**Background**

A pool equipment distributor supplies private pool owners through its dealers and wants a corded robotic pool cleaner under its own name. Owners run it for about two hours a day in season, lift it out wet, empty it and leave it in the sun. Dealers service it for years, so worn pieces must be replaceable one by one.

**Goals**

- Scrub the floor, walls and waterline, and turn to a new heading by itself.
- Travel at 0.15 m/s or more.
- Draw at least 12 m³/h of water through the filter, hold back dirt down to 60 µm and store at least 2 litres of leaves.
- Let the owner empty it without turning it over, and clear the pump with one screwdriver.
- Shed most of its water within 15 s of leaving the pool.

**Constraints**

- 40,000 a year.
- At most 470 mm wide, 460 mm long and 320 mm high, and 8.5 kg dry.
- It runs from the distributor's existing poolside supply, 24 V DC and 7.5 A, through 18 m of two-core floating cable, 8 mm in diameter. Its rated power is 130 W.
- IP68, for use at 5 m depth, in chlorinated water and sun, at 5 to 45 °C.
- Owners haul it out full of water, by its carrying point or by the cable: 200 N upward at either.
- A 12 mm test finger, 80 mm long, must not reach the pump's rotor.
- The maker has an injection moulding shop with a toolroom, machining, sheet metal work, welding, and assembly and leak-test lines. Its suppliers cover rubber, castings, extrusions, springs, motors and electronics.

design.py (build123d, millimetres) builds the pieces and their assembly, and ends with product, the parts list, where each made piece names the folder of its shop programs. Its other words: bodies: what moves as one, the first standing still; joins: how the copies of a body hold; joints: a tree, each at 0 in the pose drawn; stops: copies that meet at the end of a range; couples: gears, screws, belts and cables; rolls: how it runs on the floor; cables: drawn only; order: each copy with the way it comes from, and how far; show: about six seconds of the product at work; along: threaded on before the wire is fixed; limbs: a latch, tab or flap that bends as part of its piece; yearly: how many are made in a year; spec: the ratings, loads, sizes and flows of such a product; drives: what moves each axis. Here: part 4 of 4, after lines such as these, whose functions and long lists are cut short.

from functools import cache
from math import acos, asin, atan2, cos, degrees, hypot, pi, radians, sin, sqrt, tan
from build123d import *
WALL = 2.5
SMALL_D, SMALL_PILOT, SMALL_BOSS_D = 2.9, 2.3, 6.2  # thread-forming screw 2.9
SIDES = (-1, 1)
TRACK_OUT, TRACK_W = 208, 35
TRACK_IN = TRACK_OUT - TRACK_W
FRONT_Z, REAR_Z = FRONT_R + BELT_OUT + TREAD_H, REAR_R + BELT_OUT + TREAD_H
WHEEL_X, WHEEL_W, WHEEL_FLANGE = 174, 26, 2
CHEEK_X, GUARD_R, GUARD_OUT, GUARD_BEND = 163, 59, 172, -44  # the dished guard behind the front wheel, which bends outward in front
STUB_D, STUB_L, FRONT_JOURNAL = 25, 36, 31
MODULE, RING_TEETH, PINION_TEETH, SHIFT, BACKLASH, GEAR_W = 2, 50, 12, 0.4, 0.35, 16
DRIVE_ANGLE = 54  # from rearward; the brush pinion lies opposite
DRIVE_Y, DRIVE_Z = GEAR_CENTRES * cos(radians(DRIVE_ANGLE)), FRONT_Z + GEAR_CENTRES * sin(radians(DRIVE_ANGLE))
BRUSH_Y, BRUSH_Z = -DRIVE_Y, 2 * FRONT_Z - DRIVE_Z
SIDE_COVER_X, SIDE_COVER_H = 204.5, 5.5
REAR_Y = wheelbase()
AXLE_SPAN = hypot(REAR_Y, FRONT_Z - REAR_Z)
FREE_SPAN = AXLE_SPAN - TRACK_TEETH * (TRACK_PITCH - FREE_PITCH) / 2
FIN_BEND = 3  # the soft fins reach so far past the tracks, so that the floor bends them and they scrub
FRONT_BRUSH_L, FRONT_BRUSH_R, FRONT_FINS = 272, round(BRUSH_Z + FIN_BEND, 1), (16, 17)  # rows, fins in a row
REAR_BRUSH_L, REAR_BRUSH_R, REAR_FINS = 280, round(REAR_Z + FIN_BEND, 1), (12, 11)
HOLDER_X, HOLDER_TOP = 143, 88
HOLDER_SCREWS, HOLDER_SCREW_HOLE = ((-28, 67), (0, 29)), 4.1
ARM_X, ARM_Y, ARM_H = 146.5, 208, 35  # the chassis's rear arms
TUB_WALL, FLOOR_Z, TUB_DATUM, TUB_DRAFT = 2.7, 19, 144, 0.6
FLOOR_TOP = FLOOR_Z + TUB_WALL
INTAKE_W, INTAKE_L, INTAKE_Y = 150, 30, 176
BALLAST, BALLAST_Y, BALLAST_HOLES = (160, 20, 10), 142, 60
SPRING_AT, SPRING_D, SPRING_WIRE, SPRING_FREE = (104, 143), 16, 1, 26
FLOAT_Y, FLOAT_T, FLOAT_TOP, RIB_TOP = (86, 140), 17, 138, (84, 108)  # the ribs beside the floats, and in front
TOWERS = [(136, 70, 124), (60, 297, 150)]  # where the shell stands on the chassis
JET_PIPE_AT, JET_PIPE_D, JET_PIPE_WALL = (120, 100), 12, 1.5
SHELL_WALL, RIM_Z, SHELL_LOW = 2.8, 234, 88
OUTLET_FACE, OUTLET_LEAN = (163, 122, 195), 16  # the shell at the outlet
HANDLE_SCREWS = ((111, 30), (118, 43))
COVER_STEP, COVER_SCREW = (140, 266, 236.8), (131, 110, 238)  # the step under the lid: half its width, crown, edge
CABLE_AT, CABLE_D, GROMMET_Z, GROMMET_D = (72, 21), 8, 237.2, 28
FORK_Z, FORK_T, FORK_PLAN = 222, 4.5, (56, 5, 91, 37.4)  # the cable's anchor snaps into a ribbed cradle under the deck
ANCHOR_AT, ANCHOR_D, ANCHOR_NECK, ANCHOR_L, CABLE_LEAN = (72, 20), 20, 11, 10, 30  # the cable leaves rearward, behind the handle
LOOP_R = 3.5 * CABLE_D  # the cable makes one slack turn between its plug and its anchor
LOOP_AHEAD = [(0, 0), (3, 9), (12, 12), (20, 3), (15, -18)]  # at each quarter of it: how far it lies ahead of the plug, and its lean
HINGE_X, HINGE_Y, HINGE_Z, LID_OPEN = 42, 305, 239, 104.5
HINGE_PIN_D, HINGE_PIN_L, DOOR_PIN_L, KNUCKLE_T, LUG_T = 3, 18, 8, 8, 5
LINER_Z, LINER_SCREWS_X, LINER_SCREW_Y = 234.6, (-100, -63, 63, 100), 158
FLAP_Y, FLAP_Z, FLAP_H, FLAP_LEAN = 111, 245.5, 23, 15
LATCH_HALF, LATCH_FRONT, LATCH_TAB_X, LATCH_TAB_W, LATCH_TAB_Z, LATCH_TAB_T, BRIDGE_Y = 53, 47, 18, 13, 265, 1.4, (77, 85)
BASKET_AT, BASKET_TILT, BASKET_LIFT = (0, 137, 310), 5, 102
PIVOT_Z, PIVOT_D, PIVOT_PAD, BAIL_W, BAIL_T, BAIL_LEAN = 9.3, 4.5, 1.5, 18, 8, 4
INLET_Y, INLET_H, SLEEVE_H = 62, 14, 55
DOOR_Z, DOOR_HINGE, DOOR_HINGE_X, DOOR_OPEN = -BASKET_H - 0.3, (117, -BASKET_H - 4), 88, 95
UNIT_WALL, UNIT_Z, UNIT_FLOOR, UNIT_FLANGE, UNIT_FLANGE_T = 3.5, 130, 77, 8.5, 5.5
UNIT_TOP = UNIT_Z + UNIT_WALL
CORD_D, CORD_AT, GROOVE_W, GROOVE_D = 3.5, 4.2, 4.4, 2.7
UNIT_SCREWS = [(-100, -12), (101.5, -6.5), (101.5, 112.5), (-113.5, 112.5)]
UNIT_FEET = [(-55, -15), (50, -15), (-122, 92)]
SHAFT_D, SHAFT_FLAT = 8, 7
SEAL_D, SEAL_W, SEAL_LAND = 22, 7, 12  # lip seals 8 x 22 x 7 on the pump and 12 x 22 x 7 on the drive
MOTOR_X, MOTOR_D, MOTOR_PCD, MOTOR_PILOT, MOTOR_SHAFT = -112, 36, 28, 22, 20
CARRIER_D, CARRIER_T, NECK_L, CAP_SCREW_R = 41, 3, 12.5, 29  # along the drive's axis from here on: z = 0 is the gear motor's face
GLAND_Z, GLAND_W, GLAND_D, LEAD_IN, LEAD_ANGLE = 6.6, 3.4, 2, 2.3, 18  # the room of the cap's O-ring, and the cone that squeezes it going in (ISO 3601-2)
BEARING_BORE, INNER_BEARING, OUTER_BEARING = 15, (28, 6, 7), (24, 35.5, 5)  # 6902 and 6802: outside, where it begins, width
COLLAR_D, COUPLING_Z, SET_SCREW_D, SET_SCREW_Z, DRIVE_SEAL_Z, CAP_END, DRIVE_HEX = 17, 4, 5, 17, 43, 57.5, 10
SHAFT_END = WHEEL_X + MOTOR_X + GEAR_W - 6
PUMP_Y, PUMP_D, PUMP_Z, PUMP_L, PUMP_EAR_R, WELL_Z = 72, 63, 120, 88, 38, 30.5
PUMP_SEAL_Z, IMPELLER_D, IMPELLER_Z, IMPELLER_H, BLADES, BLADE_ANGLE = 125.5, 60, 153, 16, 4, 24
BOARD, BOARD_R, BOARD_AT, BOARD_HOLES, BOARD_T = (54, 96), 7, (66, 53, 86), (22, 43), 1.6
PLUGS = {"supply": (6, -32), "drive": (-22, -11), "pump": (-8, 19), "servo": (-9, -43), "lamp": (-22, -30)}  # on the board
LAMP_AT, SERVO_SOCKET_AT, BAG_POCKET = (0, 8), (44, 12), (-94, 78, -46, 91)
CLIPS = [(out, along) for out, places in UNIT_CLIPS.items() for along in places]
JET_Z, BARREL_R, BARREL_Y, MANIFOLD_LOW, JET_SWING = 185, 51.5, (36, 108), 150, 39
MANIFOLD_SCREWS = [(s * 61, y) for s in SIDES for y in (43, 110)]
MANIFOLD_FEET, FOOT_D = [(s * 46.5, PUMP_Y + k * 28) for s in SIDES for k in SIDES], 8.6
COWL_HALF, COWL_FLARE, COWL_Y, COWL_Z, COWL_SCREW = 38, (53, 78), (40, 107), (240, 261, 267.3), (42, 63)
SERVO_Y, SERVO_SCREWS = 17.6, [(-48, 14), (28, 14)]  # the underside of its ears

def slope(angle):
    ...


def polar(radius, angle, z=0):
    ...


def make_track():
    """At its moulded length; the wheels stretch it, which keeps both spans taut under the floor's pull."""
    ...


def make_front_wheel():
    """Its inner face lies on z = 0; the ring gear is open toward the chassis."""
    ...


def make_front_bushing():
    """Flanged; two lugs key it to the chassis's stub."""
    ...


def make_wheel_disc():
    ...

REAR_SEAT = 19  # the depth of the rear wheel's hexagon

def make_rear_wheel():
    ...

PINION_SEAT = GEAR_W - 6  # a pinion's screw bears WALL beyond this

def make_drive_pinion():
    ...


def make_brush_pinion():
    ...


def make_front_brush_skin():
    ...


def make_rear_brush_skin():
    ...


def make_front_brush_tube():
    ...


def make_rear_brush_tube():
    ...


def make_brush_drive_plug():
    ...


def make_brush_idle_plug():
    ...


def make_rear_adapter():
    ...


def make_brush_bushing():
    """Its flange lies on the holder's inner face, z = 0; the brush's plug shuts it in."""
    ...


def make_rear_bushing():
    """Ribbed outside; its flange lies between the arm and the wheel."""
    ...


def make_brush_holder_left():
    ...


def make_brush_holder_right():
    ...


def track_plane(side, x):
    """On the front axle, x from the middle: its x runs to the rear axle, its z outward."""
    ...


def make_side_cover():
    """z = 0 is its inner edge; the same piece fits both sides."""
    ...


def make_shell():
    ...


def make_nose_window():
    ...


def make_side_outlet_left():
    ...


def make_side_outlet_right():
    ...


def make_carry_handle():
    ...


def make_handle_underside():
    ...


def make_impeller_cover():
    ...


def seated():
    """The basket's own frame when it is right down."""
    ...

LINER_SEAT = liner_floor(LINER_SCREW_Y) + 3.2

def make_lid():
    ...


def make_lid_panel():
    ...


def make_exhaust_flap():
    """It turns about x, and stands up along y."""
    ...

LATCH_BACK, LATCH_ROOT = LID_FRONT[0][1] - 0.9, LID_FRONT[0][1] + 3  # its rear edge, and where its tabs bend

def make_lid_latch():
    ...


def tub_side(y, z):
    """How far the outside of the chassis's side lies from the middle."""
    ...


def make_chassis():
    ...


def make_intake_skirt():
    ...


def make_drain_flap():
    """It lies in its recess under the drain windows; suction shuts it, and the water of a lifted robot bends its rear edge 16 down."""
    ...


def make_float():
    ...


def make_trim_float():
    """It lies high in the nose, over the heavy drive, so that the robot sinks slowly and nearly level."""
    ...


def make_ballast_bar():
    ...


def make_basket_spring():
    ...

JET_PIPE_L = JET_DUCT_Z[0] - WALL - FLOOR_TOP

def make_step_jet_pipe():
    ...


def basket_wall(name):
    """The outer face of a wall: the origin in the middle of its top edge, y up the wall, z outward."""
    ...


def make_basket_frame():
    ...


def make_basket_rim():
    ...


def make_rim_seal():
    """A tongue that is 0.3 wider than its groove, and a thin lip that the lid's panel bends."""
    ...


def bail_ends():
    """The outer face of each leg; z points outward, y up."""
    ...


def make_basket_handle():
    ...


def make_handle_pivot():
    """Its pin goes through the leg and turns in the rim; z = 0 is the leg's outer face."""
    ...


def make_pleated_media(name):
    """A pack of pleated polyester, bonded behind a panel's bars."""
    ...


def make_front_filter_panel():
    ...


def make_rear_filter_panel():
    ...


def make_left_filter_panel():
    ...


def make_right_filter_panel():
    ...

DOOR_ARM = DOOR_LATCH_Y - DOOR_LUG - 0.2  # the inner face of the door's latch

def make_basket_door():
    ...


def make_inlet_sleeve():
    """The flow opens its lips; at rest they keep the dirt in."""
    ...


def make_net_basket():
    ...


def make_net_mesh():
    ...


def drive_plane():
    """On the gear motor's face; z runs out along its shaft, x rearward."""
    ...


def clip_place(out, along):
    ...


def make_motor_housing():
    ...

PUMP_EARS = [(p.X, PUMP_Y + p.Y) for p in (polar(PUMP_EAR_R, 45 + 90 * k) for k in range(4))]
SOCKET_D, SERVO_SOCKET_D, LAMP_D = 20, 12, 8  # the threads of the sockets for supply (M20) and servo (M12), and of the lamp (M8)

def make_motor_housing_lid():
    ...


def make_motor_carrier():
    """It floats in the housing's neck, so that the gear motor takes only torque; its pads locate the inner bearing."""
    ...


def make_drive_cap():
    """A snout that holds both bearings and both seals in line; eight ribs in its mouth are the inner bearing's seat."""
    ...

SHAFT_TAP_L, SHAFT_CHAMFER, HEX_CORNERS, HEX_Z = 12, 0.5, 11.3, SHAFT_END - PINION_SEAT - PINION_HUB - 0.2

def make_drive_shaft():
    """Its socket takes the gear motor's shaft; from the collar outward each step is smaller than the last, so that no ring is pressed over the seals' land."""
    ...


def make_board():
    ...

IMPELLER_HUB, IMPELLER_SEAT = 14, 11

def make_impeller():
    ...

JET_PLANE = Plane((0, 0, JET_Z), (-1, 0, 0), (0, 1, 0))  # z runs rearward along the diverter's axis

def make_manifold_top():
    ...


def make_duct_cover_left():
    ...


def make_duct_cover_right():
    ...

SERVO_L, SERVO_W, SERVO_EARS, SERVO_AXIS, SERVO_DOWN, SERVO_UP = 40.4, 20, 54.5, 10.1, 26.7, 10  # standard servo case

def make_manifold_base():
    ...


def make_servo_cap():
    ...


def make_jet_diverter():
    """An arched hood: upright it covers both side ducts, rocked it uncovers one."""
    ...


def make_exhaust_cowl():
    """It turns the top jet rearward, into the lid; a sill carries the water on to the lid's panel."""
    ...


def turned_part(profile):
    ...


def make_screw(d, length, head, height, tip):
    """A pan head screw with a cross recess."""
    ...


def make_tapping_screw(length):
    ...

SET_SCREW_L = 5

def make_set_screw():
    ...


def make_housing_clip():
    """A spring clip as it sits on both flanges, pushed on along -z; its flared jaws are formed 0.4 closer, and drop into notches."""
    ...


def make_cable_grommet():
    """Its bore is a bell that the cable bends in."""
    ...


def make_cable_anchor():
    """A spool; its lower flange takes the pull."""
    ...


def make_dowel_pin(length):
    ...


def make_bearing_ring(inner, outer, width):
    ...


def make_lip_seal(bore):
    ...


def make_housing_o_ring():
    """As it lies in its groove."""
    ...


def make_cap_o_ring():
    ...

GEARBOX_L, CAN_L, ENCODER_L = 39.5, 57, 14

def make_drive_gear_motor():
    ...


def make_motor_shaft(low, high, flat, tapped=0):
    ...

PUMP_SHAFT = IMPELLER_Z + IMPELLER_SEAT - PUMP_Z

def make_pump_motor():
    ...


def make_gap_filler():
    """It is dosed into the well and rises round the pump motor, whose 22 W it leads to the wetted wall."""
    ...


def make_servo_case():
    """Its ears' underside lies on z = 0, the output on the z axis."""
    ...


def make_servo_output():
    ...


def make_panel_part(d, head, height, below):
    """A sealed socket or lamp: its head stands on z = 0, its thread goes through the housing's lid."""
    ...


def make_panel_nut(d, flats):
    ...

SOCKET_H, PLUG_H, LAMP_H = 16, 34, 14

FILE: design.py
def make_cable_plug(d, cord):
    """Its nut screws over a socket of thread d."""
    r = d / 2 + 1
    return turned_part([(r, 6), (r + 2.5, 6), (r + 2.5, SOCKET_H + 4), (cord / 2 + 4, SOCKET_H + 7), (cord / 2 + 2, PLUG_H), (0, PLUG_H), (0, SOCKET_H), (r, SOCKET_H)])


def make_desiccant_bag():
    with BuildPart() as bag:
        Box(47, 12, 43.5, align=(Align.CENTER, Align.CENTER, Align.MIN))
        fillet(bag.edges(), 4)
    return bag.part


# ================================================================ where the pieces lie
def facing(point, z_dir, x_dir=None):
    return Plane(origin=point, x_dir=x_dir, z_dir=z_dir).location


def on_track(side, x, along=0):
    return track_plane(side, x).location * Pos(along, 0)


def on_brush(side, x):
    return facing((side * x, BRUSH_Y, BRUSH_Z), (side, 0, 0), -TOOTH_WAY)


def on_drive(z):
    """On the drive shaft, its flat toward the tooth that is in mesh."""
    return facing((MOTOR_X - z, DRIVE_Y, DRIVE_Z), (-1, 0, 0), TOOTH_WAY)


def hanging(x, y, z):
    """For a screw that is driven from below."""
    return Pos(x, y, z) * Rot(180, 0, 0)


def both(points):
    return [(s * x, *rest) for s in SIDES for x, *rest in points]


def float_place(side):
    lean = slope(TUB_DRAFT)
    z = (FLOAT_TOP + FLOOR_TOP + 4) / 2
    return facing((side * (tub_side(0, z) - TUB_WALL), sum(FLOAT_Y) / 2, z), (-side, 0, lean), (0, 1, 0))


TOOTH_WAY = Vector(0, cos(radians(DRIVE_ANGLE)), sin(radians(DRIVE_ANGLE)))
STANDING = Vector(0, 0, FIN_BEND)  # it is drawn on the tips of its unbent fins; its weight folds them until the tracks bear
HERE, DRIVE, SERVO = Location(), drive_plane().location, facing((0, SERVO_Y, JET_Z), (0, 1, 0), (1, 0, 0))
LID = Pos(0, HINGE_Y, HINGE_Z) * Rot(-LID_OPEN, 0, 0) * Pos(0, -HINGE_Y, -HINGE_Z)
FLAP = LID * Pos(0, FLAP_Y, FLAP_Z) * Rot(90 - FLAP_LEAN, 0, 0)
RAISED = seated().offset(BASKET_LIFT).location
BAIL = RAISED * Pos(0, 0, PIVOT_Z) * Rot(0, BAIL_LEAN, 0) * Pos(0, 0, -PIVOT_Z)
PUMP = Pos(0, PUMP_Y, PUMP_Z)
BOARD_SCREWS = [(BOARD_AT[0] + i * BOARD_HOLES[0], BOARD_AT[1] + j * BOARD_HOLES[1], BOARD_AT[2] + BOARD_T) for i in SIDES for j in SIDES]

if __name__ == "__main__":
    short_screw, screw, long_screw = (make_tapping_screw(length) for length in (13, 16, 19))
    m3_screw, m4_screw = make_screw(3, 8, 5.6, 2.4, 2.3), make_screw(4, 10, 8, 3.1, 3.1)
    assembly = Compound(children=[
        HERE * make_chassis(),  # Chassis-1
        HERE * make_intake_skirt(),  # Intake skirt-1

        HERE * make_drain_flap(),  # Drain flap-1
        Pos(0, BALLAST_Y, FLOOR_TOP + BALLAST[2] / 2) * make_ballast_bar(),  # Ballast bar-1
        *[hanging(s * BALLAST_HOLES, BALLAST_Y, FLOOR_Z) * m4_screw for s in SIDES],  # Ballast screw
        *[Pos(x, y, FLOOR_TOP) * make_basket_spring() for x, y in both([SPRING_AT])],  # Basket spring
        *[float_place(s) * make_float() for s in SIDES],  # Float
        Pos(*JET_PIPE_AT, FLOOR_TOP + JET_PIPE_L / 2) * make_step_jet_pipe(),  # Step jet pipe-1

        *[on_track(s, TRACK_IN + TRACK_W / 2, (AXLE_SPAN - FREE_SPAN) / 2) * make_track() for s in SIDES],  # Track
        *[on_track(s, WHEEL_X) * make_front_wheel() for s in SIDES],  # Front wheel
        *[on_track(s, CHEEK_X) * make_front_bushing() for s in SIDES],  # Front bushing
        *[on_track(s, CHEEK_X + STUB_L) * make_wheel_disc() for s in SIDES],  # Wheel disc
        *[on_track(s, CHEEK_X + STUB_L + WALL) * long_screw for s in SIDES],  # Disc screw
        *[on_track(s, WHEEL_X, AXLE_SPAN) * make_rear_wheel() for s in SIDES],  # Rear wheel
        *[on_track(s, WHEEL_X + REAR_SEAT + WALL, AXLE_SPAN) * long_screw for s in SIDES],  # Rear wheel screw
        *[on_track(s, REAR_BRUSH_L / 2, AXLE_SPAN) * make_rear_adapter() for s in SIDES],  # Rear adapter
        *[on_track(s, ARM_X, AXLE_SPAN) * make_rear_bushing() for s in SIDES],  # Rear bushing
        on_track(1, 0, AXLE_SPAN) * make_rear_brush_tube(),  # Rear brush tube-1
        on_track(1, 0, AXLE_SPAN) * make_rear_brush_skin(),  # Rear brush skin-1
        *[on_track(s, SIDE_COVER_X) * make_side_cover() for s in SIDES],  # Side cover

        on_brush(1, 0) * make_front_brush_tube(),  # Front brush tube-1
        on_brush(1, 0) * make_front_brush_skin(),  # Front brush skin-1
        on_brush(-1, FRONT_BRUSH_L / 2) * make_brush_drive_plug(),  # Brush drive plug-1
        on_brush(1, FRONT_BRUSH_L / 2) * make_brush_idle_plug(),  # Brush idle plug-1
        on_brush(-1, WHEEL_X) * make_brush_pinion(),  # Brush pinion-1
        on_brush(-1, WHEEL_X + PINION_SEAT + WALL) * short_screw,  # Brush pinion screw-1
        *[on_brush(s, HOLDER_X) * make_brush_bushing() for s in SIDES],  # Brush bushing
        HERE * make_brush_holder_right(),  # Brush holder right-1
        HERE * make_brush_holder_left(),  # Brush holder left-1
        *[facing((s * CHEEK_X, y, z), (s, 0, 0)) * screw for s in SIDES for y, z in HOLDER_SCREWS],  # Holder screw

        HERE * make_motor_housing(),  # Motor housing-1
        HERE * make_motor_housing_lid(),  # Motor housing lid-1
        Pos(0, 0, UNIT_Z - GROOVE_D / 2) * make_housing_o_ring(),  # Housing O-ring-1
        *[Pos(x, y, UNIT_TOP) * screw for x, y in UNIT_SCREWS],  # Housing screw
        *[clip_place(*clip).location * make_housing_clip() for clip in CLIPS],  # Housing clip
        *[Pos(x, y, UNIT_Z) * long_screw for x, y in UNIT_FEET],  # Motor unit screw
        DRIVE * make_drive_gear_motor(),  # Drive gear motor-1
        on_drive(0) * make_motor_shaft(-7, MOTOR_SHAFT, 15),  # Gear motor shaft-1
        DRIVE * make_motor_carrier(),  # Motor carrier-1
        *[DRIVE * Pos(polar(MOTOR_PCD / 2, 45 + 90 * k, CARRIER_T)) * m3_screw for k in range(4)],  # Gear motor screw
        on_drive(0) * make_drive_shaft(),  # Drive shaft-1
        on_drive(SET_SCREW_Z) * Rot(0, 90, 0) * Pos(0, 0, SHAFT_FLAT - SHAFT_D / 2 + SET_SCREW_L) * make_set_screw(),  # Set screw-1
        DRIVE * make_drive_cap(),  # Drive cap-1
        on_drive(GLAND_Z + GLAND_W / 2) * make_cap_o_ring(),  # Cap O-ring-1
        *[DRIVE * Pos(s * CAP_SCREW_R, 0, NECK_L + 3) * short_screw for s in SIDES],  # Cap screw
        on_drive(INNER_BEARING[1]) * make_bearing_ring(BEARING_BORE, 19.2, INNER_BEARING[2]),  # Motor bearing inner ring-1
        on_drive(INNER_BEARING[1]) * make_bearing_ring(19.3, *INNER_BEARING[::2]),  # Motor bearing outer ring-1
        on_drive(OUTER_BEARING[1]) * make_bearing_ring(BEARING_BORE, 17.9, OUTER_BEARING[2]),  # Bearing inner ring-1
        on_drive(OUTER_BEARING[1]) * make_bearing_ring(18, *OUTER_BEARING[::2]),  # Bearing outer ring-1
        *[on_drive(DRIVE_SEAL_Z + k * SEAL_W) * make_lip_seal(SEAL_LAND) for k in range(2)],  # Drive seal
        on_drive(SHAFT_END - PINION_SEAT) * make_drive_pinion(),  # Drive pinion-1
        on_drive(SHAFT_END + WALL) * m4_screw,  # Drive pinion screw-1
        PUMP * make_pump_motor(),  # Pump motor-1
        PUMP * make_motor_shaft(-20, PUMP_SHAFT, IMPELLER_SEAT + 1, SHAFT_TAP_L),  # Pump motor shaft-1
        *[hanging(x, y, PUMP_Z - 3) * short_screw for x, y in PUMP_EARS],  # Pump screw
        HERE * make_gap_filler(),  # Gap filler-1
        *[Pos(0, PUMP_Y, PUMP_SEAL_Z + k * SEAL_W) * make_lip_seal(SHAFT_D) for k in range(2)],  # Pump seal
        Pos(0, PUMP_Y, IMPELLER_Z) * make_impeller(),  # Impeller-1
        Pos(0, PUMP_Y, IMPELLER_Z + IMPELLER_SEAT + 3) * m4_screw,  # Impeller screw-1
        Pos(BOARD_AT) * make_board(),  # Control board-1
        *[Pos(at) * make_screw(SMALL_D, 9.5, 5.5, 2.41, 0.6) for at in BOARD_SCREWS],  # Board screw
        Pos((BAG_POCKET[0] + BAG_POCKET[2]) / 2, (BAG_POCKET[1] + BAG_POCKET[3]) / 2, UNIT_FLOOR) * make_desiccant_bag(),  # Desiccant bag-1
        Pos(*CABLE_AT, UNIT_TOP) * make_panel_part(SOCKET_D, 27, SOCKET_H, 14),  # Cable socket-1
        Pos(*CABLE_AT, UNIT_Z) * make_panel_nut(SOCKET_D, 24),  # Socket nut-1
        Pos(*CABLE_AT, UNIT_TOP) * make_cable_plug(SOCKET_D, CABLE_D),  # Cable plug-1
        Pos(*ANCHOR_AT, FORK_Z) * make_cable_anchor(),  # Cable anchor-1
        Pos(*SERVO_SOCKET_AT, UNIT_TOP) * make_panel_part(SERVO_SOCKET_D, 17, SOCKET_H, 9),  # Servo socket-1
        Pos(*SERVO_SOCKET_AT, UNIT_Z) * make_panel_nut(SERVO_SOCKET_D, 15),  # Servo socket nut-1
        Pos(*SERVO_SOCKET_AT, UNIT_TOP) * make_cable_plug(SERVO_SOCKET_D, 4),  # Servo plug-1
        Pos(*LAMP_AT, UNIT_TOP) * make_panel_part(LAMP_D, 12, LAMP_H, 10),  # Status lamp-1
        Pos(*LAMP_AT, UNIT_Z) * make_panel_nut(LAMP_D, 11),  # Lamp nut-1

        HERE * make_manifold_base(),  # Manifold base-1
        HERE * make_duct_cover_right(),  # Duct cover right-1
        HERE * make_duct_cover_left(),  # Duct cover left-1
        *[Pos(x, y, MANIFOLD_LOW + WALL) * screw for x, y in MANIFOLD_FEET],  # Manifold foot screw
        HERE * make_manifold_top(),  # Manifold top-1
        *[Pos(x, y, JET_Z + WALL) * screw for x, y in MANIFOLD_SCREWS],  # Manifold screw
        HERE * make_jet_diverter(),  # Jet diverter-1
        SERVO * make_servo_case(),  # Servo case-1
        JET_PLANE.offset(SERVO_Y).location * make_servo_output(),  # Servo output-1
        HERE * make_servo_cap(),  # Servo cap-1
        *[Pos(x, y, JET_Z + WALL) * short_screw for x, y in SERVO_SCREWS],  # Servo cap screw
        HERE * make_exhaust_cowl(),  # Exhaust cowl-1
        *[Pos(x, y, COWL_Z[0] + WALL) * short_screw for x, y in both([COWL_SCREW])],  # Cowl screw

        HERE * make_shell(),  # Shell-1
        *[Pos(x, y, z + WALL) * screw for x, y, z in both(TOWERS)],  # Shell screw
        HERE * make_trim_float(),  # Trim float-1
        HERE * make_nose_window(),  # Nose window-1
        HERE * make_side_outlet_right(),  # Side outlet right-1
        HERE * make_side_outlet_left(),  # Side outlet left-1
        HERE * make_carry_handle(),  # Carry handle-1
        HERE * make_handle_underside(),  # Handle underside-1
        *[hanging(x, y, RIM_Z - SHELL_WALL) * screw for x, y in both(HANDLE_SCREWS)],  # Handle screw
        HERE * make_impeller_cover(),  # Impeller cover-1
        *[Pos(x, y, z - 1) * screw for x, y, z in both([COVER_SCREW])],  # Cover screw
        Pos(*CABLE_AT, GROMMET_Z) * make_cable_grommet(),  # Cable grommet-1

        LID * make_lid(),  # Lid-1
        LID * make_lid_panel(),  # Lid panel-1
        *[LID * hanging(x, LINER_SCREW_Y, LINER_SEAT - WALL) * screw for x in LINER_SCREWS_X],  # Lid screw
        LID * make_lid_latch(),  # Lid latch-1
        FLAP * make_exhaust_flap(),  # Exhaust flap-1
        *[facing((s * (HINGE_X - HINGE_PIN_L / 2), HINGE_Y, HINGE_Z), (s, 0, 0)) * make_dowel_pin(HINGE_PIN_L) for s in SIDES],  # Lid pin

        RAISED * make_basket_frame(),  # Basket frame-1
        RAISED * make_basket_rim(),  # Basket rim-1
        RAISED * make_rim_seal(),  # Rim seal-1
        BAIL * make_basket_handle(),  # Basket handle-1
        *[BAIL * end.location * make_handle_pivot() for end in bail_ends()],  # Handle pivot
        RAISED * basket_wall("front").location * make_front_filter_panel(),  # Front filter panel-1
        RAISED * basket_wall("rear").location * make_rear_filter_panel(),  # Rear filter panel-1
        RAISED * basket_wall("left").location * make_left_filter_panel(),  # Left filter panel-1
        RAISED * basket_wall("right").location * make_right_filter_panel(),  # Right filter panel-1
        RAISED * basket_wall("front").location * make_pleated_media("front"),  # Front pleats-1
        RAISED * basket_wall("rear").location * make_pleated_media("rear"),  # Rear pleats-1
        RAISED * basket_wall("left").location * make_pleated_media("left"),  # Left pleats-1
        RAISED * basket_wall("right").location * make_pleated_media("right"),  # Right pleats-1
        RAISED * make_net_basket(),  # Net basket-1
        RAISED * make_net_mesh(),  # Net mesh-1
        RAISED * make_basket_door(),  # Basket door-1
        RAISED * make_inlet_sleeve(),  # Inlet sleeve-1
        *[RAISED * facing((s * (DOOR_HINGE_X - DOOR_PIN_L / 2), *DOOR_HINGE), (s, 0, 0)) * make_dowel_pin(DOOR_PIN_L) for s in SIDES],  # Door pin
    ])
    assembly.move(Pos(STANDING))


# ================================================================ the product
def xyz(vector):
    return [round(c, 3) for c in Vector(vector)]


def spot(point):
    """A point of the robot, from the floor."""
    return xyz(Vector(point) + STANDING)


def at(place, *point):
    return (place * Pos(*point)).position


def way(place, *direction):
    return xyz((place * Pos(*direction)).position - place.position)


def copies(name, count):
    return [f"{name}-{k}" for k in range(1, count + 1)]


def made(name, material, finish, **more):
    return {name: {"folder": name.lower().replace(" ", "_"), "material": material, "finish": finish, **more}}


def bought(names, what, finish="stainless steel", **more):
    return {name: {"bought": what, "finish": finish, **more} for name in names}


def thread(male, d, pitch, start, end):
    return {"male": male, "d": d, "pitch": pitch, "from": xyz(start), "to": xyz(end)}


def put(names, direction=None, travel=0, **more):
    names = [names] if isinstance(names, str) else names
    return {"put": names, **({"from": xyz(direction), "travel": travel} if direction else {}), **more}


def each_side(name, travel, inward=False):
    return [put(f"{name}-{k}", (-s if inward else s, 0, 0), travel) for k, s in enumerate(SIDES, 1)]


def panel_way(name):
    """A filter panel snaps in from inside the basket; the rear one leans, and slides in under the rim first."""
    inward = -basket_wall(name).z_dir
    if name == "rear":
        return {"path": [way(RAISED, *(inward * 2.6)), way(RAISED, 0, -6, 0)]}
    return {"direction": way(RAISED, *inward), "travel": 9}


def hinge(name, on, point, axis, **more):
    return {"name": name, "type": "hinge", "on": on, "moves": name, "at": spot(point), "axis": xyz(axis), **more}


UP, DOWN, LEFT, RIGHT, FRONT, REAR = (0, 0, 1), (0, 0, -1), (1, 0, 0), (-1, 0, 0), (0, -1, 0), (0, 1, 0)
BLACK, CHARCOAL, ORANGE, GREY, LILAC, WHITE = (f"{colour} plastic" for colour in ("#0d0d12", "#2a2e38", "#ee9020", "#9a9aa6", "#aaa8c2", "#e6e4f0"))
ACETAL, BASKET_UP, LID_UNDER = "acetal (POM)", way(RAISED, 0, 0, 1), way(LID, 0, 0, -1)
WALLS = ("Front", "Rear", "Left", "Right")
GEAR_MOTOR = "planetary gear motor 36 mm, brushed 24 V 25 W, 51:1, 110 rpm, 1.5 N m, with Hall encoder"
PUMP_MOTOR = "pump motor 63 mm, brushed 24 V 80 W, 2900 rpm, 0.26 N m, on ball bearings, stainless shaft, with thermal cut-out 110 C"
JET_SERVO = "underwater servo in a standard case, IP68 for lasting use at 10 m, 5 V 5 W, 1 N m"
HANDLE_DOWN, LATCH_LIFT, DOOR_UNLATCH, BASKET_OUT = 90 - BAIL_LEAN, 8.5, 8, 260

PIECES = {
    **made("Chassis", "ABS", CHARCOAL), **made("Intake skirt", "TPE", GREY), **made("Drain flap", "rubber EPDM", "black rubber"),
    **made("Ballast bar", "stainless steel 316", "stainless steel"), **made("Basket spring", "stainless steel 316", "stainless steel", flexible=True),
    **made("Float", "foam", WHITE), **made("Trim float", "foam", WHITE), **made("Step jet pipe", "PVC", GREY),
    **made("Track", "TPE", GREY), **made("Front wheel", "ASA", CHARCOAL), **made("Front bushing", ACETAL, WHITE), **made("Wheel disc", ACETAL, CHARCOAL),
    **made("Rear wheel", "ASA", CHARCOAL), **made("Rear adapter", "ASA", CHARCOAL), **made("Rear bushing", ACETAL, WHITE),
    **made("Rear brush tube", "PVC", GREY), **made("Rear brush skin", "rubber EPDM", GREY), **made("Side cover", "ASA", LILAC),
    **made("Front brush tube", "PVC", GREY), **made("Front brush skin", "rubber EPDM", GREY),
    **made("Brush drive plug", "ASA", CHARCOAL), **made("Brush idle plug", "ASA", CHARCOAL),
    **made("Brush pinion", ACETAL, WHITE), **made("Brush bushing", ACETAL, WHITE),
    **made("Brush holder right", "ABS", CHARCOAL), **made("Brush holder left", "ABS", CHARCOAL),
    **made("Motor housing", "PP-GF30", CHARCOAL), **made("Motor housing lid", "PP-GF30", CHARCOAL),
    **made("Motor carrier", "PP-GF30", CHARCOAL), **made("Drive shaft", "stainless steel 316", "stainless steel"), **made("Drive cap", "PP-GF30", CHARCOAL),
    **made("Drive pinion", ACETAL, WHITE), **made("Impeller", "PA6-GF30", BLACK), **made("Control board", "FR4", "green plastic"),
    **made("Manifold base", "ABS", CHARCOAL), **made("Manifold top", "ABS", CHARCOAL), **made("Jet diverter", ACETAL, WHITE),
    **made("Duct cover right", "ABS", CHARCOAL), **made("Duct cover left", "ABS", CHARCOAL), **made("Servo cap", "ABS", CHARCOAL), **made("Exhaust cowl", "PC", "clear"),
    **made("Shell", "ASA", BLACK), **made("Nose window", "PC", "clear"), **made("Side outlet right", "ASA", ORANGE), **made("Side outlet left", "ASA", ORANGE),
    **made("Carry handle", "ASA", ORANGE), **made("Handle underside", "ASA", ORANGE), **made("Impeller cover", "ASA", BLACK),
    **made("Lid", "ASA", BLACK), **made("Lid panel", "ABS", BLACK), **made("Lid latch", ACETAL, GREY), **made("Exhaust flap", "PP", ORANGE),
    **made("Basket frame", "PP", WHITE), **made("Basket rim", "PP", WHITE), **made("Rim seal", "rubber EPDM", "black rubber"),
    **made("Basket handle", "PP", WHITE), **made("Handle pivot", "PP", WHITE),
    **{name: piece for wall in WALLS for name, piece in made(f"{wall} filter panel", "ABS", BLACK).items()},
    **made("Net basket", "PP", WHITE), **made("Basket door", "PP", WHITE), **made("Inlet sleeve", "TPE", WHITE),
    **bought(["Brush pinion screw", "Cap screw", "Pump screw", "Servo cap screw", "Cowl screw"], "TAPPING 3.9x13"),
    **bought(["Holder screw", "Housing screw", "Shell screw", "Handle screw", "Cover screw", "Lid screw", "Manifold screw", "Manifold foot screw"],
             "TAPPING 3.9x16"),
    **bought(["Disc screw", "Rear wheel screw", "Motor unit screw"], "TAPPING 3.9x19"), **bought(["Board screw"], "TAPPING 2.9x9.5"),
    # all screws are A4 stainless; those in the gear motor and the shafts come coated with thread lock
    **bought(["Gear motor screw"], "ISO7045 M3x8"), **bought(["Drive pinion screw", "Impeller screw", "Ballast screw"], "ISO7045 M4x10"),
    **bought(["Set screw"], "ISO4026 M5x5"),
    **bought(["Lid pin"], "knurled hinge pin 3 x 18, stainless A4", material="stainless steel 316", grams=1),
    **bought(["Door pin"], "knurled hinge pin 3 x 8, stainless A4", material="stainless steel 316", grams=0.5),
    **bought(["Motor bearing inner ring", "Motor bearing outer ring"], "BEARING 6902"), **bought(["Bearing inner ring", "Bearing outer ring"], "BEARING 6802"),
    **bought(["Drive seal"], "rotary shaft lip seal 12 x 22 x 7, NBR, stainless spring", "black rubber", material="rubber NBR", grams=4),
    **bought(["Pump seal"], "rotary shaft lip seal 8 x 22 x 7, NBR, stainless spring", "black rubber", material="rubber NBR", grams=4),
    **bought(["Gap filler"], "two-part thermal gap filler, free of silicone, 2 W/mK, cures soft", "#d9a0a8 plastic", material="rubber", grams=45),
    **bought(["Housing O-ring"], "O-ring 198 x 3.5 NBR", "black rubber", material="rubber NBR", grams=8),
    **bought(["Cap O-ring"], "O-ring 40.5 x 2.5 NBR", "black rubber", material="rubber NBR", grams=1),
    **bought(["Drive gear motor"], GEAR_MOTOR, "zinc steel", grams=409,
             threads=[thread(False, 3, 0.5, polar(MOTOR_PCD / 2, 45 + 90 * k), polar(MOTOR_PCD / 2, 45 + 90 * k, -7)) for k in range(4)]),
    **bought(["Gear motor shaft"], GEAR_MOTOR, grams=11),
    **bought(["Pump motor"], PUMP_MOTOR, "zinc steel", grams=1080),
    **bought(["Pump motor shaft"], PUMP_MOTOR, grams=25, threads=[thread(False, 4, 0.7, (0, 0, PUMP_SHAFT), (0, 0, PUMP_SHAFT - 10))]),
    **bought(["Servo case"], JET_SERVO, BLACK, grams=53), **bought(["Servo output"], JET_SERVO, grams=2),
    **bought(["Housing clip"], "stainless spring clip for a 9 mm flange, 18 wide", material="stainless steel 316", grams=2, flexible=True),
    **bought(["Cable grommet"], "split rubber grommet for an 8 mm cable in a 28 mm hole", "black rubber", material="rubber EPDM", grams=5),
    **bought(["Cable anchor"], "strain relief collar, moulded on the floating cable", BLACK, material="PVC", grams=3),  # the cable holds it
    **bought(["Desiccant bag"], "silica gel sachet 20 g", "white fabric", material="fabric", grams=20),
    **bought(["Cable socket"], "IP68 panel socket M20, 2 poles, 30 V 10 A, with its gasket", BLACK, grams=18,
             threads=[thread(True, SOCKET_D, 1.5, (0, 0, 0), (0, 0, -14)), thread(True, SOCKET_D + 2, 1.5, (0, 0, 5), (0, 0, SOCKET_H - 2))]),
    **bought(["Socket nut"], "lock nut M20 x 1.5, nylon", BLACK, grams=2, threads=[thread(False, SOCKET_D, 1.5, (0, 0, 0), (0, 0, -4))]),
    **bought(["Cable plug"], "IP68 cable plug, 2 poles, 30 V 10 A, moulded on the floating cable", BLACK, grams=22,
             threads=[thread(False, SOCKET_D + 2, 1.5, (0, 0, 6), (0, 0, SOCKET_H))]),
    **bought(["Servo socket"], "IP68 panel socket M12, 3 poles, keyed, 30 V 4 A, potted, with its gasket", BLACK, grams=7,
             threads=[thread(True, SERVO_SOCKET_D, 1, (0, 0, 0), (0, 0, -9)), thread(True, SERVO_SOCKET_D + 2, 1, (0, 0, 5), (0, 0, SOCKET_H - 2))]),
    **bought(["Servo socket nut"], "lock nut M12 x 1, nylon", BLACK, grams=1, threads=[thread(False, SERVO_SOCKET_D, 1, (0, 0, 0), (0, 0, -4))]),
    **bought(["Servo plug"], "IP68 cable plug, 3 poles, keyed, 30 V 4 A, moulded on the servo's lead", BLACK, grams=9,
             threads=[thread(False, SERVO_SOCKET_D + 2, 1, (0, 0, 6), (0, 0, SOCKET_H))]),
    **bought(["Status lamp"], "IP68 signal lamp M8, RGB LED 3 V 0.1 W, with its gasket", "clear",
             grams=4, threads=[thread(True, LAMP_D, 0.75, (0, 0, 0), (0, 0, -10))]),
    **bought(["Lamp nut"], "lock nut M8 x 0.75, nylon", BLACK, grams=1, threads=[thread(False, LAMP_D, 0.75, (0, 0, 0), (0, 0, -4))]),
    **{name: piece for wall, grams in zip(WALLS, (14, 11, 7, 7))
       for name, piece in bought([f"{wall} pleats"], f"pleated polyester filter media, 50 micron, {wall.lower()} cut",
                                 "white fabric", material="fabric", grams=grams).items()},
    **bought(["Net mesh"], "woven polypropylene filter sleeve, 300 micron", "white fabric", material="PP", grams=8, flexible=True),
}

BODIES = {
    "frame": ["Chassis-1"],
    "drive": ["Gear motor shaft-1", "Drive shaft-1", "Set screw-1", "Motor bearing inner ring-1", "Bearing inner ring-1", "Drive pinion-1",
              "Drive pinion screw-1"],
    "right wheel": ["Front wheel-1"],
    "left wheel": ["Front wheel-2"],
    "rear brush": ["Rear brush tube-1", "Rear brush skin-1", *copies("Rear adapter", 2), *copies("Rear wheel", 2), *copies("Rear wheel screw", 2)],
    "front brush": ["Front brush tube-1", "Front brush skin-1", "Brush drive plug-1", "Brush idle plug-1", "Brush pinion-1", "Brush pinion screw-1"],
    "impeller": ["Pump motor shaft-1", "Impeller-1", "Impeller screw-1"],
    "diverter": ["Servo output-1", "Jet diverter-1"],
    "lid": ["Lid-1", "Lid panel-1", "Lid latch-1", *copies("Lid screw", 4)],
    "flap": ["Exhaust flap-1"],
    "basket": ["Basket frame-1", "Basket rim-1", "Rim seal-1", "Net basket-1", "Net mesh-1", *copies("Door pin", 2),
               *[f"{wall} {kind}-1" for wall in WALLS for kind in ("filter panel", "pleats")]],
    "basket handle": ["Basket handle-1", *copies("Handle pivot", 2)],
    "door": ["Basket door-1", "Inlet sleeve-1"],
}

JOINS = [
    *[[name, "Chassis-1", "snap"] for name in ("Intake skirt-1", "Drain flap-1", *copies("Rear bushing", 2), *copies("Side cover", 2))],
    *[[name, "Chassis-1", "press"] for name in copies("Basket spring", 2)],
    *[[name, "Chassis-1", "glue"] for name in copies("Float", 2)], ["Trim float-1", "Shell-1", "glue"],
    ["Rear brush skin-1", "Rear brush tube-1", "snap"], *[[name, "Rear brush tube-1", "snap"] for name in copies("Rear adapter", 2)],
    ["Front brush skin-1", "Front brush tube-1", "snap"], *[[name, "Front brush tube-1", "snap"] for name in ("Brush drive plug-1", "Brush idle plug-1")],
    ["Brush bushing-1", "Brush holder right-1", "press"], ["Brush bushing-2", "Brush holder left-1", "press"],
    *[[name, "Drive cap-1", "press"] for name in ("Motor bearing outer ring-1", "Bearing outer ring-1", *copies("Drive seal", 2))],
    *[[name, "Drive shaft-1", "press"] for name in ("Motor bearing inner ring-1", "Bearing inner ring-1")], ["Servo output-1", "Jet diverter-1", "press"],
    *[[f"Duct cover {side}-1", "Manifold base-1", "weld"] for side in ("right", "left")],
    *[[name, "Motor housing lid-1", "press"] for name in copies("Pump seal", 2)],
    *[[name, "Motor housing-1", "clamp"] for name in copies("Housing clip", len(CLIPS))],
    ["Desiccant bag-1", "Motor housing-1", "rests"],
    ["Nose window-1", "Shell-1", "glue"], ["Side outlet right-1", "Shell-1", "snap"], ["Side outlet left-1", "Shell-1", "snap"],
    ["Carry handle-1", "Handle underside-1", "weld"], ["Lid latch-1", "Lid-1", "snap"],
    ["Cable anchor-1", "Shell-1", "snap"], ["Cable grommet-1", "Impeller cover-1", "snap"],
    *[[name, "Shell-1", "press"] for name in copies("Lid pin", 2)], *[[name, "Basket frame-1", "press"] for name in copies("Door pin", 2)],
    # the rim is welded on a hot plate, the handles' parts and the mesh by ultrasound; their melt stock is left out
    ["Basket rim-1", "Basket frame-1", "weld"], ["Rim seal-1", "Basket rim-1", "press"], ["Inlet sleeve-1", "Basket door-1", "snap"],
    *[[name, "Basket handle-1", "weld"] for name in copies("Handle pivot", 2)],
    *[[f"{wall} filter panel-1", "Basket frame-1", "snap"] for wall in WALLS], *[[f"{wall} pleats-1", f"{wall} filter panel-1", "glue"] for wall in WALLS],
    ["Net basket-1", "Basket rim-1", "rests"], ["Net mesh-1", "Net basket-1", "weld"],
]

JOINTS = [
    hinge("drive", "frame", (0, DRIVE_Y, DRIVE_Z), LEFT),
    hinge("right wheel", "frame", (-WHEEL_X, 0, FRONT_Z), LEFT),
    hinge("left wheel", "frame", (WHEEL_X, 0, FRONT_Z), LEFT),
    hinge("rear brush", "frame", (0, REAR_Y, REAR_Z), LEFT),
    hinge("front brush", "frame", (0, BRUSH_Y, BRUSH_Z), LEFT),
    hinge("impeller", "frame", (0, PUMP_Y, PUMP_Z), UP),
    hinge("diverter", "frame", (0, PUMP_Y, JET_Z), REAR, range=[-JET_SWING, JET_SWING]),
    # open, the lid leans past upright on its stops; shut, its latch holds it down on the basket; the hand only moves it
    hinge("lid", "frame", (0, HINGE_Y, HINGE_Z), LEFT, range=[0, LID_OPEN], holds_by="hand",
          after={"basket handle": HANDLE_DOWN, "basket": -BASKET_LIFT, "lid latch": -LATCH_LIFT}),
    hinge("flap", "lid", FLAP.position, LEFT, range=[FLAP_LEAN - 90, 0], holds_by="load"),
    {"name": "basket", "type": "slide", "on": "frame", "moves": "basket", "at": spot(RAISED.position), "axis": BASKET_UP,
     "range": [-BASKET_LIFT, BASKET_OUT], "comes_out": True, "holds_by": "posed"},
    hinge("basket handle", "basket", at(RAISED, 0, 0, PIVOT_Z), way(RAISED, 0, 1, 0), range=[HANDLE_DOWN - 180, HANDLE_DOWN], holds_by="posed"),
    hinge("door", "basket", at(RAISED, 0, *DOOR_HINGE), LEFT, range=[0, DOOR_OPEN], holds_by=["door latch", "Basket frame-1"],
          after={"basket": BASKET_OUT, "door latch": DOOR_UNLATCH}),
]

LIMBS = [
    {"name": "lid latch", "of": "Lid latch-1", "box": [[-60, 40, 240], [60, LATCH_ROOT, 280]],
     "at": spot(at(LID, 0, LATCH_ROOT, LATCH_TAB_Z + LATCH_TAB_T / 2)), "axis": list(LEFT), "range": [-LATCH_LIFT, 0]},
    {"name": "door latch", "of": "Basket door-1", "box": [[-15, -6, DOOR_Z + 0.5], [15, 8, -135]],
     "at": spot(at(RAISED, 0, DOOR_ARM - 1, DOOR_Z + 0.5)), "axis": list(LEFT), "range": [0, DOOR_UNLATCH]},
]

ORDER = [
    {"group": "drive shaft", "steps": [
        put("Drive shaft-1"), put(["Motor bearing inner ring-1", "Motor bearing outer ring-1"], LEFT, 15),
        put(["Bearing inner ring-1", "Bearing outer ring-1"], RIGHT, 45)]},
    {"group": "gear motor", "steps": [
        put(["Drive gear motor-1", "Gear motor shaft-1"]), put("Motor carrier-1", RIGHT, 30), put(copies("Gear motor screw", 4), RIGHT, 30),
        put("@drive shaft", RIGHT, 30), put("Set screw-1", TOOTH_WAY, 25)]},
    {"group": "drive cap", "steps": [put("Drive cap-1"), put("Cap O-ring-1", LEFT, 15)]},
    {"group": "pump", "steps": [
        put("Motor housing lid-1"), put(["Pump motor-1", "Pump motor shaft-1"], DOWN, 50), put(copies("Pump screw", 4), DOWN, 105),
        put("Pump seal-1", UP, 65), put("Pump seal-2", UP, 60),
        put(["Cable socket-1", "Servo socket-1", "Status lamp-1"], UP, 70), put(["Socket nut-1", "Servo socket nut-1", "Lamp nut-1"], DOWN, 105)]},
    {"group": "motor unit", "steps": [
        put("Motor housing-1"), put("Control board-1", UP, 60), put(copies("Board screw", 4), UP, 60),
        put("@gear motor", RIGHT, 135), put("@drive cap", RIGHT, 75), put(copies("Cap screw", 2), RIGHT, 75),
        put("Drive seal-1", RIGHT, 35), put("Drive seal-2", RIGHT, 30), put("Desiccant bag-1", UP, 60), put("Housing O-ring-1", UP, 10),
        put("Gap filler-1", in_place="poured"), put("@pump", UP, 110), put(copies("Housing screw", 4), UP, 70),
        *[put(f"Housing clip-{k}", out, 20) for k, (out, _) in enumerate(CLIPS, 1)]]},
    {"group": "manifold", "steps": [put("Manifold base-1"), put(["Duct cover right-1", "Duct cover left-1"], UP, 10)]},
    {"group": "front brush", "steps": [
        put("Front brush tube-1"), put("Brush drive plug-1", RIGHT, 30), put("Brush idle plug-1", LEFT, 30), put("Front brush skin-1", in_place="wound"),
        put("@right holder", RIGHT, 50), put("@left holder", LEFT, 30)]},
    {"group": "rear brush", "steps": [
        put("Rear brush tube-1"), *each_side("Rear adapter", 30), put("Rear brush skin-1", in_place="wound"), *each_side("Rear bushing", 55)]},
    {"group": "handle", "steps": [put("Handle underside-1"), put("Carry handle-1", UP, 50)]},
    {"group": "shell", "steps": [put("Shell-1"), put("Nose window-1", FRONT, 25), put("@handle", UP, 20), put(copies("Handle screw", 4), DOWN, 170),
        put("Trim float-1", DOWN, 150)]},
    {"group": "lid", "steps": [
        put("Lid-1"), put("Lid latch-1", way(LID, 0, -1, 0), 30), put("Exhaust flap-1", LID_UNDER, 45),
        put("Lid panel-1", LID_UNDER, 20), put(copies("Lid screw", 4), LID_UNDER, 45)]},
    {"group": "door", "steps": [put("Basket door-1"), put("Inlet sleeve-1", BASKET_UP, 25)]},
    {"group": "net", "steps": [put("Net basket-1"), put("Net mesh-1", BASKET_UP, 160)]},
    {"group": "basket", "steps": [
        put("Basket frame-1"), put("Basket rim-1", BASKET_UP, 25),
        *[put(f"{wall} {kind}-1", **panel_way(wall.lower())) for wall in WALLS[::-1] for kind in ("filter panel", "pleats")],
        put("@door", way(RAISED, 0, 0, -1), 70), *each_side("Door pin", 50), put("@net", BASKET_UP, 180), put("Rim seal-1", BASKET_UP, 15),
        put("Basket handle-1", way(BAIL, 0, 0, 1), 30), put("Handle pivot-1", way(RAISED, 0, -1, 0), 20), put("Handle pivot-2", way(RAISED, 0, 1, 0), 20)]},
    put("Chassis-1"), put("Intake skirt-1", DOWN, 20), put("Drain flap-1", DOWN, 90),
    put("Ballast bar-1", UP, 160), put(copies("Ballast screw", 2), DOWN, 25), put(copies("Basket spring", 2), UP, 160), put(copies("Float", 2), UP, 160),
    put("@motor unit", path=[[26, 0, 0], [0, 0, 170]]), put(copies("Motor unit screw", 3), UP, 80), put("Step jet pipe-1", UP, 160),
    put("@manifold", UP, 50), put(copies("Manifold foot screw", 4), UP, 80), put(["Servo case-1", "Servo output-1"], UP, 45),
    put("Servo cap-1", UP, 45), put(copies("Servo cap screw", 2), UP, 50), put(["Servo plug-1", "Cable plug-1"], UP, 90),
    put("@front brush", DOWN, 80), put(["Holder screw-1", "Holder screw-2"], RIGHT, 55), put(["Holder screw-3", "Holder screw-4"], LEFT, 55),
    put(["Drive pinion-1", "Brush pinion-1"], RIGHT, 30), put(["Drive pinion screw-1", "Brush pinion screw-1"], RIGHT, 30),
    *each_side("Front bushing", 45), *each_side("Front wheel", 45), *each_side("Wheel disc", 15), *each_side("Disc screw", 30),
    put("@rear brush", REAR, 85), *each_side("Rear wheel", 35), *each_side("Rear wheel screw", 35),
    put(copies("Track", 2), in_place="opened"),  # they are endless, and are stretched over the wheels' flanges
    *each_side("Side cover", 65),
    put("@shell", UP, 190), put(copies("Shell screw", 4), UP, 175),
    put("Side outlet right-1", RIGHT, 70), put("Side outlet left-1", LEFT, 70),
    # from here on all comes through the deck, so that the owner reaches the impeller with the shell in place
    put("Impeller-1", UP, 140), put("Impeller screw-1", UP, 140), put("Jet diverter-1", path=[[0, 5, 0], [0, 0, 110]]), put("Manifold top-1", UP, 110),
    put(copies("Manifold screw", 4), UP, 120), put("Cable anchor-1", path=[[-32, 0, 0], [0, 0, 29], [0, 30, 0], [0, 0, 50]]),
    put("Impeller cover-1", path=[[0, 12, 2], [0, 32, 8], [0, 0, 70]]), put(copies("Cover screw", 2), UP, 70), put("Cable grommet-1", path=[[0, 0, 7], [0, -60, 0]]),
    put("Exhaust cowl-1", path=[[0, 28, 0], [0, 0, 50]]), put(copies("Cowl screw", 2), UP, 60),
    put("@lid", UP, 30), *each_side("Lid pin", 160), put("@basket", BASKET_UP, 110),
]
ORDER[:0] = [{"group": f"{name} holder", "steps": [put(f"Brush holder {name}-1"), put(f"Brush bushing-{k}", (-s, 0, 0), 25)]}
             for k, (s, name) in enumerate(zip(SIDES, ("right", "left")), 1)]


def cable(d, finish, *points):
    """A lead through points, each with the way that it runs there."""
    return {"d": d, "finish": finish, "through": [["frame", spot(point), xyz(direction)] for point, direction in points]}


def board_plug(name, height):
    return (BOARD_AT[0] + PLUGS[name][0], BOARD_AT[1] + PLUGS[name][1], BOARD_AT[2] + BOARD_T + height), UP

ANCHOR_TOP, TETHER_WAY = Vector(*ANCHOR_AT, FORK_Z + FORK_T + 2.2), Vector(0, sin(radians(CABLE_LEAN)), cos(radians(CABLE_LEAN)))


def tether(along):
    """A point of the floating cable beyond its bend in the grommet."""
    return ANCHOR_TOP + Vector(0, 1 - TETHER_WAY.Z, TETHER_WAY.Y) * 3.2 * CABLE_D + TETHER_WAY * along


def slack_loop():
    """From the plug once round, under the deck: it lets the anchor reach its cradle, and keeps the cable's pull off the plug."""
    (x, y), quarters = CABLE_AT, [(polar(1, 90 * k), *row) for k, row in enumerate(LOOP_AHEAD)]
    return [((x + LOOP_R * (1 - p.X), y - ahead, UNIT_TOP + PLUG_H + LOOP_R * p.Y), Vector(p.Y, -slope(lean), p.X).normalized()) for p, ahead, lean in quarters]


# Rails: 24 V, 7.5 A from the poolside supply, by the floating cable and the socket to J1, behind fuse F1 (7 A); 5 V, 3 A from U1; 3.3 V, 0.1 A from U2.
# Drive gear motor (1 A, limited to 1.6 A): bridge U4, with its Hall encoder, by the six-core lead on J2.
# Pump motor (4.2 A): switch Q1 with driver U6, shunt R1, amplifier U7 and diode D2 (10 A), by the twin lead on J3. Comparator U8 chops Q1 at 8.2 A,
# where the supply gives under 3 A to a jammed impeller; U3 then stops the pump, and the motor's own cut-out stands behind that.
# Jet servo (5 V, 1.5 A at most, behind resettable fuse F2): timer output of U3, by the three-core lead from J4 to its socket, and its own lead and plug.
# Status lamp: outputs of U3, by the lead on J5.
# The leads to both sockets, pump and lamp lie in loops, so that they can be plugged while the housing's lid is lifted.
# Gyroscope and accelerometer U5 lie on the board. The supply's button stops the robot: it cuts the 24 V.
CABLES = [
    cable(CABLE_D, BLACK, *slack_loop(), ((*ANCHOR_AT, FORK_Z - ANCHOR_L), UP),
          (ANCHOR_TOP, UP), (tether(0), TETHER_WAY), (tether(6), TETHER_WAY)),  # the 18 m beyond and the poolside supply are left out
    cable(4, "red plastic", board_plug("supply", 3), ((80, 38, 105), REAR), ((92, 79, 105), REAR), ((79, 92, 105), RIGHT), ((66, 79, 105), FRONT),
          ((68, 37, 104), FRONT), ((*CABLE_AT, UNIT_TOP - 14), UP)),
    cable(4, GREY, board_plug("drive", 3), ((28, 38, 108), RIGHT), ((MOTOR_X + GEARBOX_L + CAN_L + ENCODER_L + 4.5, DRIVE_Y, DRIVE_Z + 7), RIGHT)),
    cable(4, "red plastic", board_plug("pump", 3), ((58, 54, 111), FRONT), ((72, 40, 114), LEFT), ((87, 56, 114), REAR), ((72, 72, 114), RIGHT),
          ((PUMP_D / 2 + 4, PUMP_Y, PUMP_Z - 12), RIGHT)),
    cable(2.5, BLACK, board_plug("servo", 3), ((55, 21, 101), REAR), ((51, 53, 99), REAR), ((50, 62, 108), UP), ((50, 53, 117), FRONT),
          ((45, 22, 115), FRONT), ((*SERVO_SOCKET_AT, UNIT_TOP - 9), UP)),
    cable(4, BLACK, ((*SERVO_SOCKET_AT, UNIT_TOP + PLUG_H), UP), ((21, -5, JET_Z + 2.2), RIGHT), ((SERVO_AXIS, -5, JET_Z + 2.2), RIGHT)),
    cable(4, WHITE, board_plug("lamp", 3), ((31, 27, 103), RIGHT), ((18, 32, 93), DOWN),
          ((18, 20, 80.5), FRONT), ((15, 8, 93), UP), ((*LAMP_AT, UNIT_TOP - 10), UP)),
]

AT_WORK = {"basket handle": HANDLE_DOWN, "basket": -BASKET_LIFT, "lid": LID_OPEN, "flap": FLAP_LEAN - 90}
PAST_FILTER = [0, 118, 142]

product = {
    "name": "Robotic pool cleaner",
    "yearly": 40000,
    "pieces": PIECES,
    "bodies": BODIES,
    "joins": JOINS,
    "joints": JOINTS,
    "limbs": LIMBS,
    "couples": [
        {"follows": "right wheel", "drive": "drive", "ratio": PINION_TEETH / RING_TEETH, "between": ["Front wheel-1", "Drive pinion-1"]},
        {"follows": "front brush", "drive": "right wheel", "ratio": RING_TEETH / PINION_TEETH, "between": ["Brush pinion-1", "Front wheel-1"]},
        {"follows": "rear brush", "drive": "right wheel", "between": ["Rear wheel-1", "Front wheel-1"], "belt": "Track-1"},
        {"follows": "left wheel", "drive": "rear brush", "between": ["Front wheel-2", "Rear wheel-2"], "belt": "Track-2"},
    ],
    "drives": [
        {"joint": "drive", "by": ["Drive gear motor-1", "Gear motor shaft-1"], "rated": 1.5, "peak": 2.5, "speed": 660, "brake": False},
        {"joint": "impeller", "by": ["Pump motor-1", "Pump motor shaft-1"], "rated": 0.26, "peak": 0.5, "speed": 17400, "brake": False},
        {"joint": "diverter", "by": ["Servo case-1", "Servo output-1"], "rated": 0.4, "peak": 1, "speed": 300, "brake": False},
    ],
    "stops": [
        {"joint": "lid", "at": 0, "between": ["Lid-1", "Shell-1"]},
        {"joint": "lid", "at": LID_OPEN, "between": ["Lid-1", "Shell-1"]},
        {"joint": "basket", "at": -BASKET_LIFT, "between": ["Basket door-1", "Chassis-1"]},
    ],
    "rolls": {"along": list(FRONT), "wheels": [["rear brush", "Rear brush skin-1"]], "driven_by": "rear brush"},
    "cables": CABLES,
    "order": ORDER,
    "show": [
        {"move": {"basket handle": HANDLE_DOWN}, "seconds": 0.6},
        {"move": {"basket": -BASKET_LIFT, "lid latch": -LATCH_LIFT}, "seconds": 0.8},
        {"move": {"lid": LID_OPEN}, "seconds": 1},
        {"move": {"lid latch": 0, "flap": FLAP_LEAN - 90}, "seconds": 0.3},
        {"move": {"drive": 1000, "impeller": 3600}, "seconds": 2, "steady": True},
        {"move": {"diverter": JET_SWING, "impeller": 4680}, "seconds": 0.6, "steady": True},
        {"move": {"diverter": -JET_SWING, "drive": 400, "impeller": 6840}, "seconds": 1.2, "steady": True},
    ],
    "spec": {
        "grams": 7500, "volts": 24, "watts": 130, "ip": 68, "depth_m": 5, "use": "swimming pool, outdoor", "celsius": [5, 45],
        "loads": [{"on": name, "newtons": 200, "way": list(UP)} for name in ("Carry handle-1", "Cable anchor-1")],  # lifted out with 13 litres of water in it
        # at work: from the intake to the basket's sleeve, whose lips the flow opens; then from behind the filter through the pump to each mouth
        "flows": [{"of": "water", "bar": 0.1, "in": spot(start), "out": spot(end), "open": {**AT_WORK, "diverter": swing}, "bore": bore} for start, end, swing, bore in (
            ([0, INTAKE_Y, FLOOR_Z + 2], at(seated().location, 0, INLET_Y, DOOR_Z + INLET_H), 0, 25),
            (PAST_FILTER, [0, 163.5, 274], 0, 6), (PAST_FILTER, [*JET_PIPE_AT, FLOOR_Z + 1], -JET_SWING, 5),
            *[(PAST_FILTER, [s * OUTLET_FACE[0], 115, 195], -s * JET_SWING, 6) for s in SIDES])],
    },
}
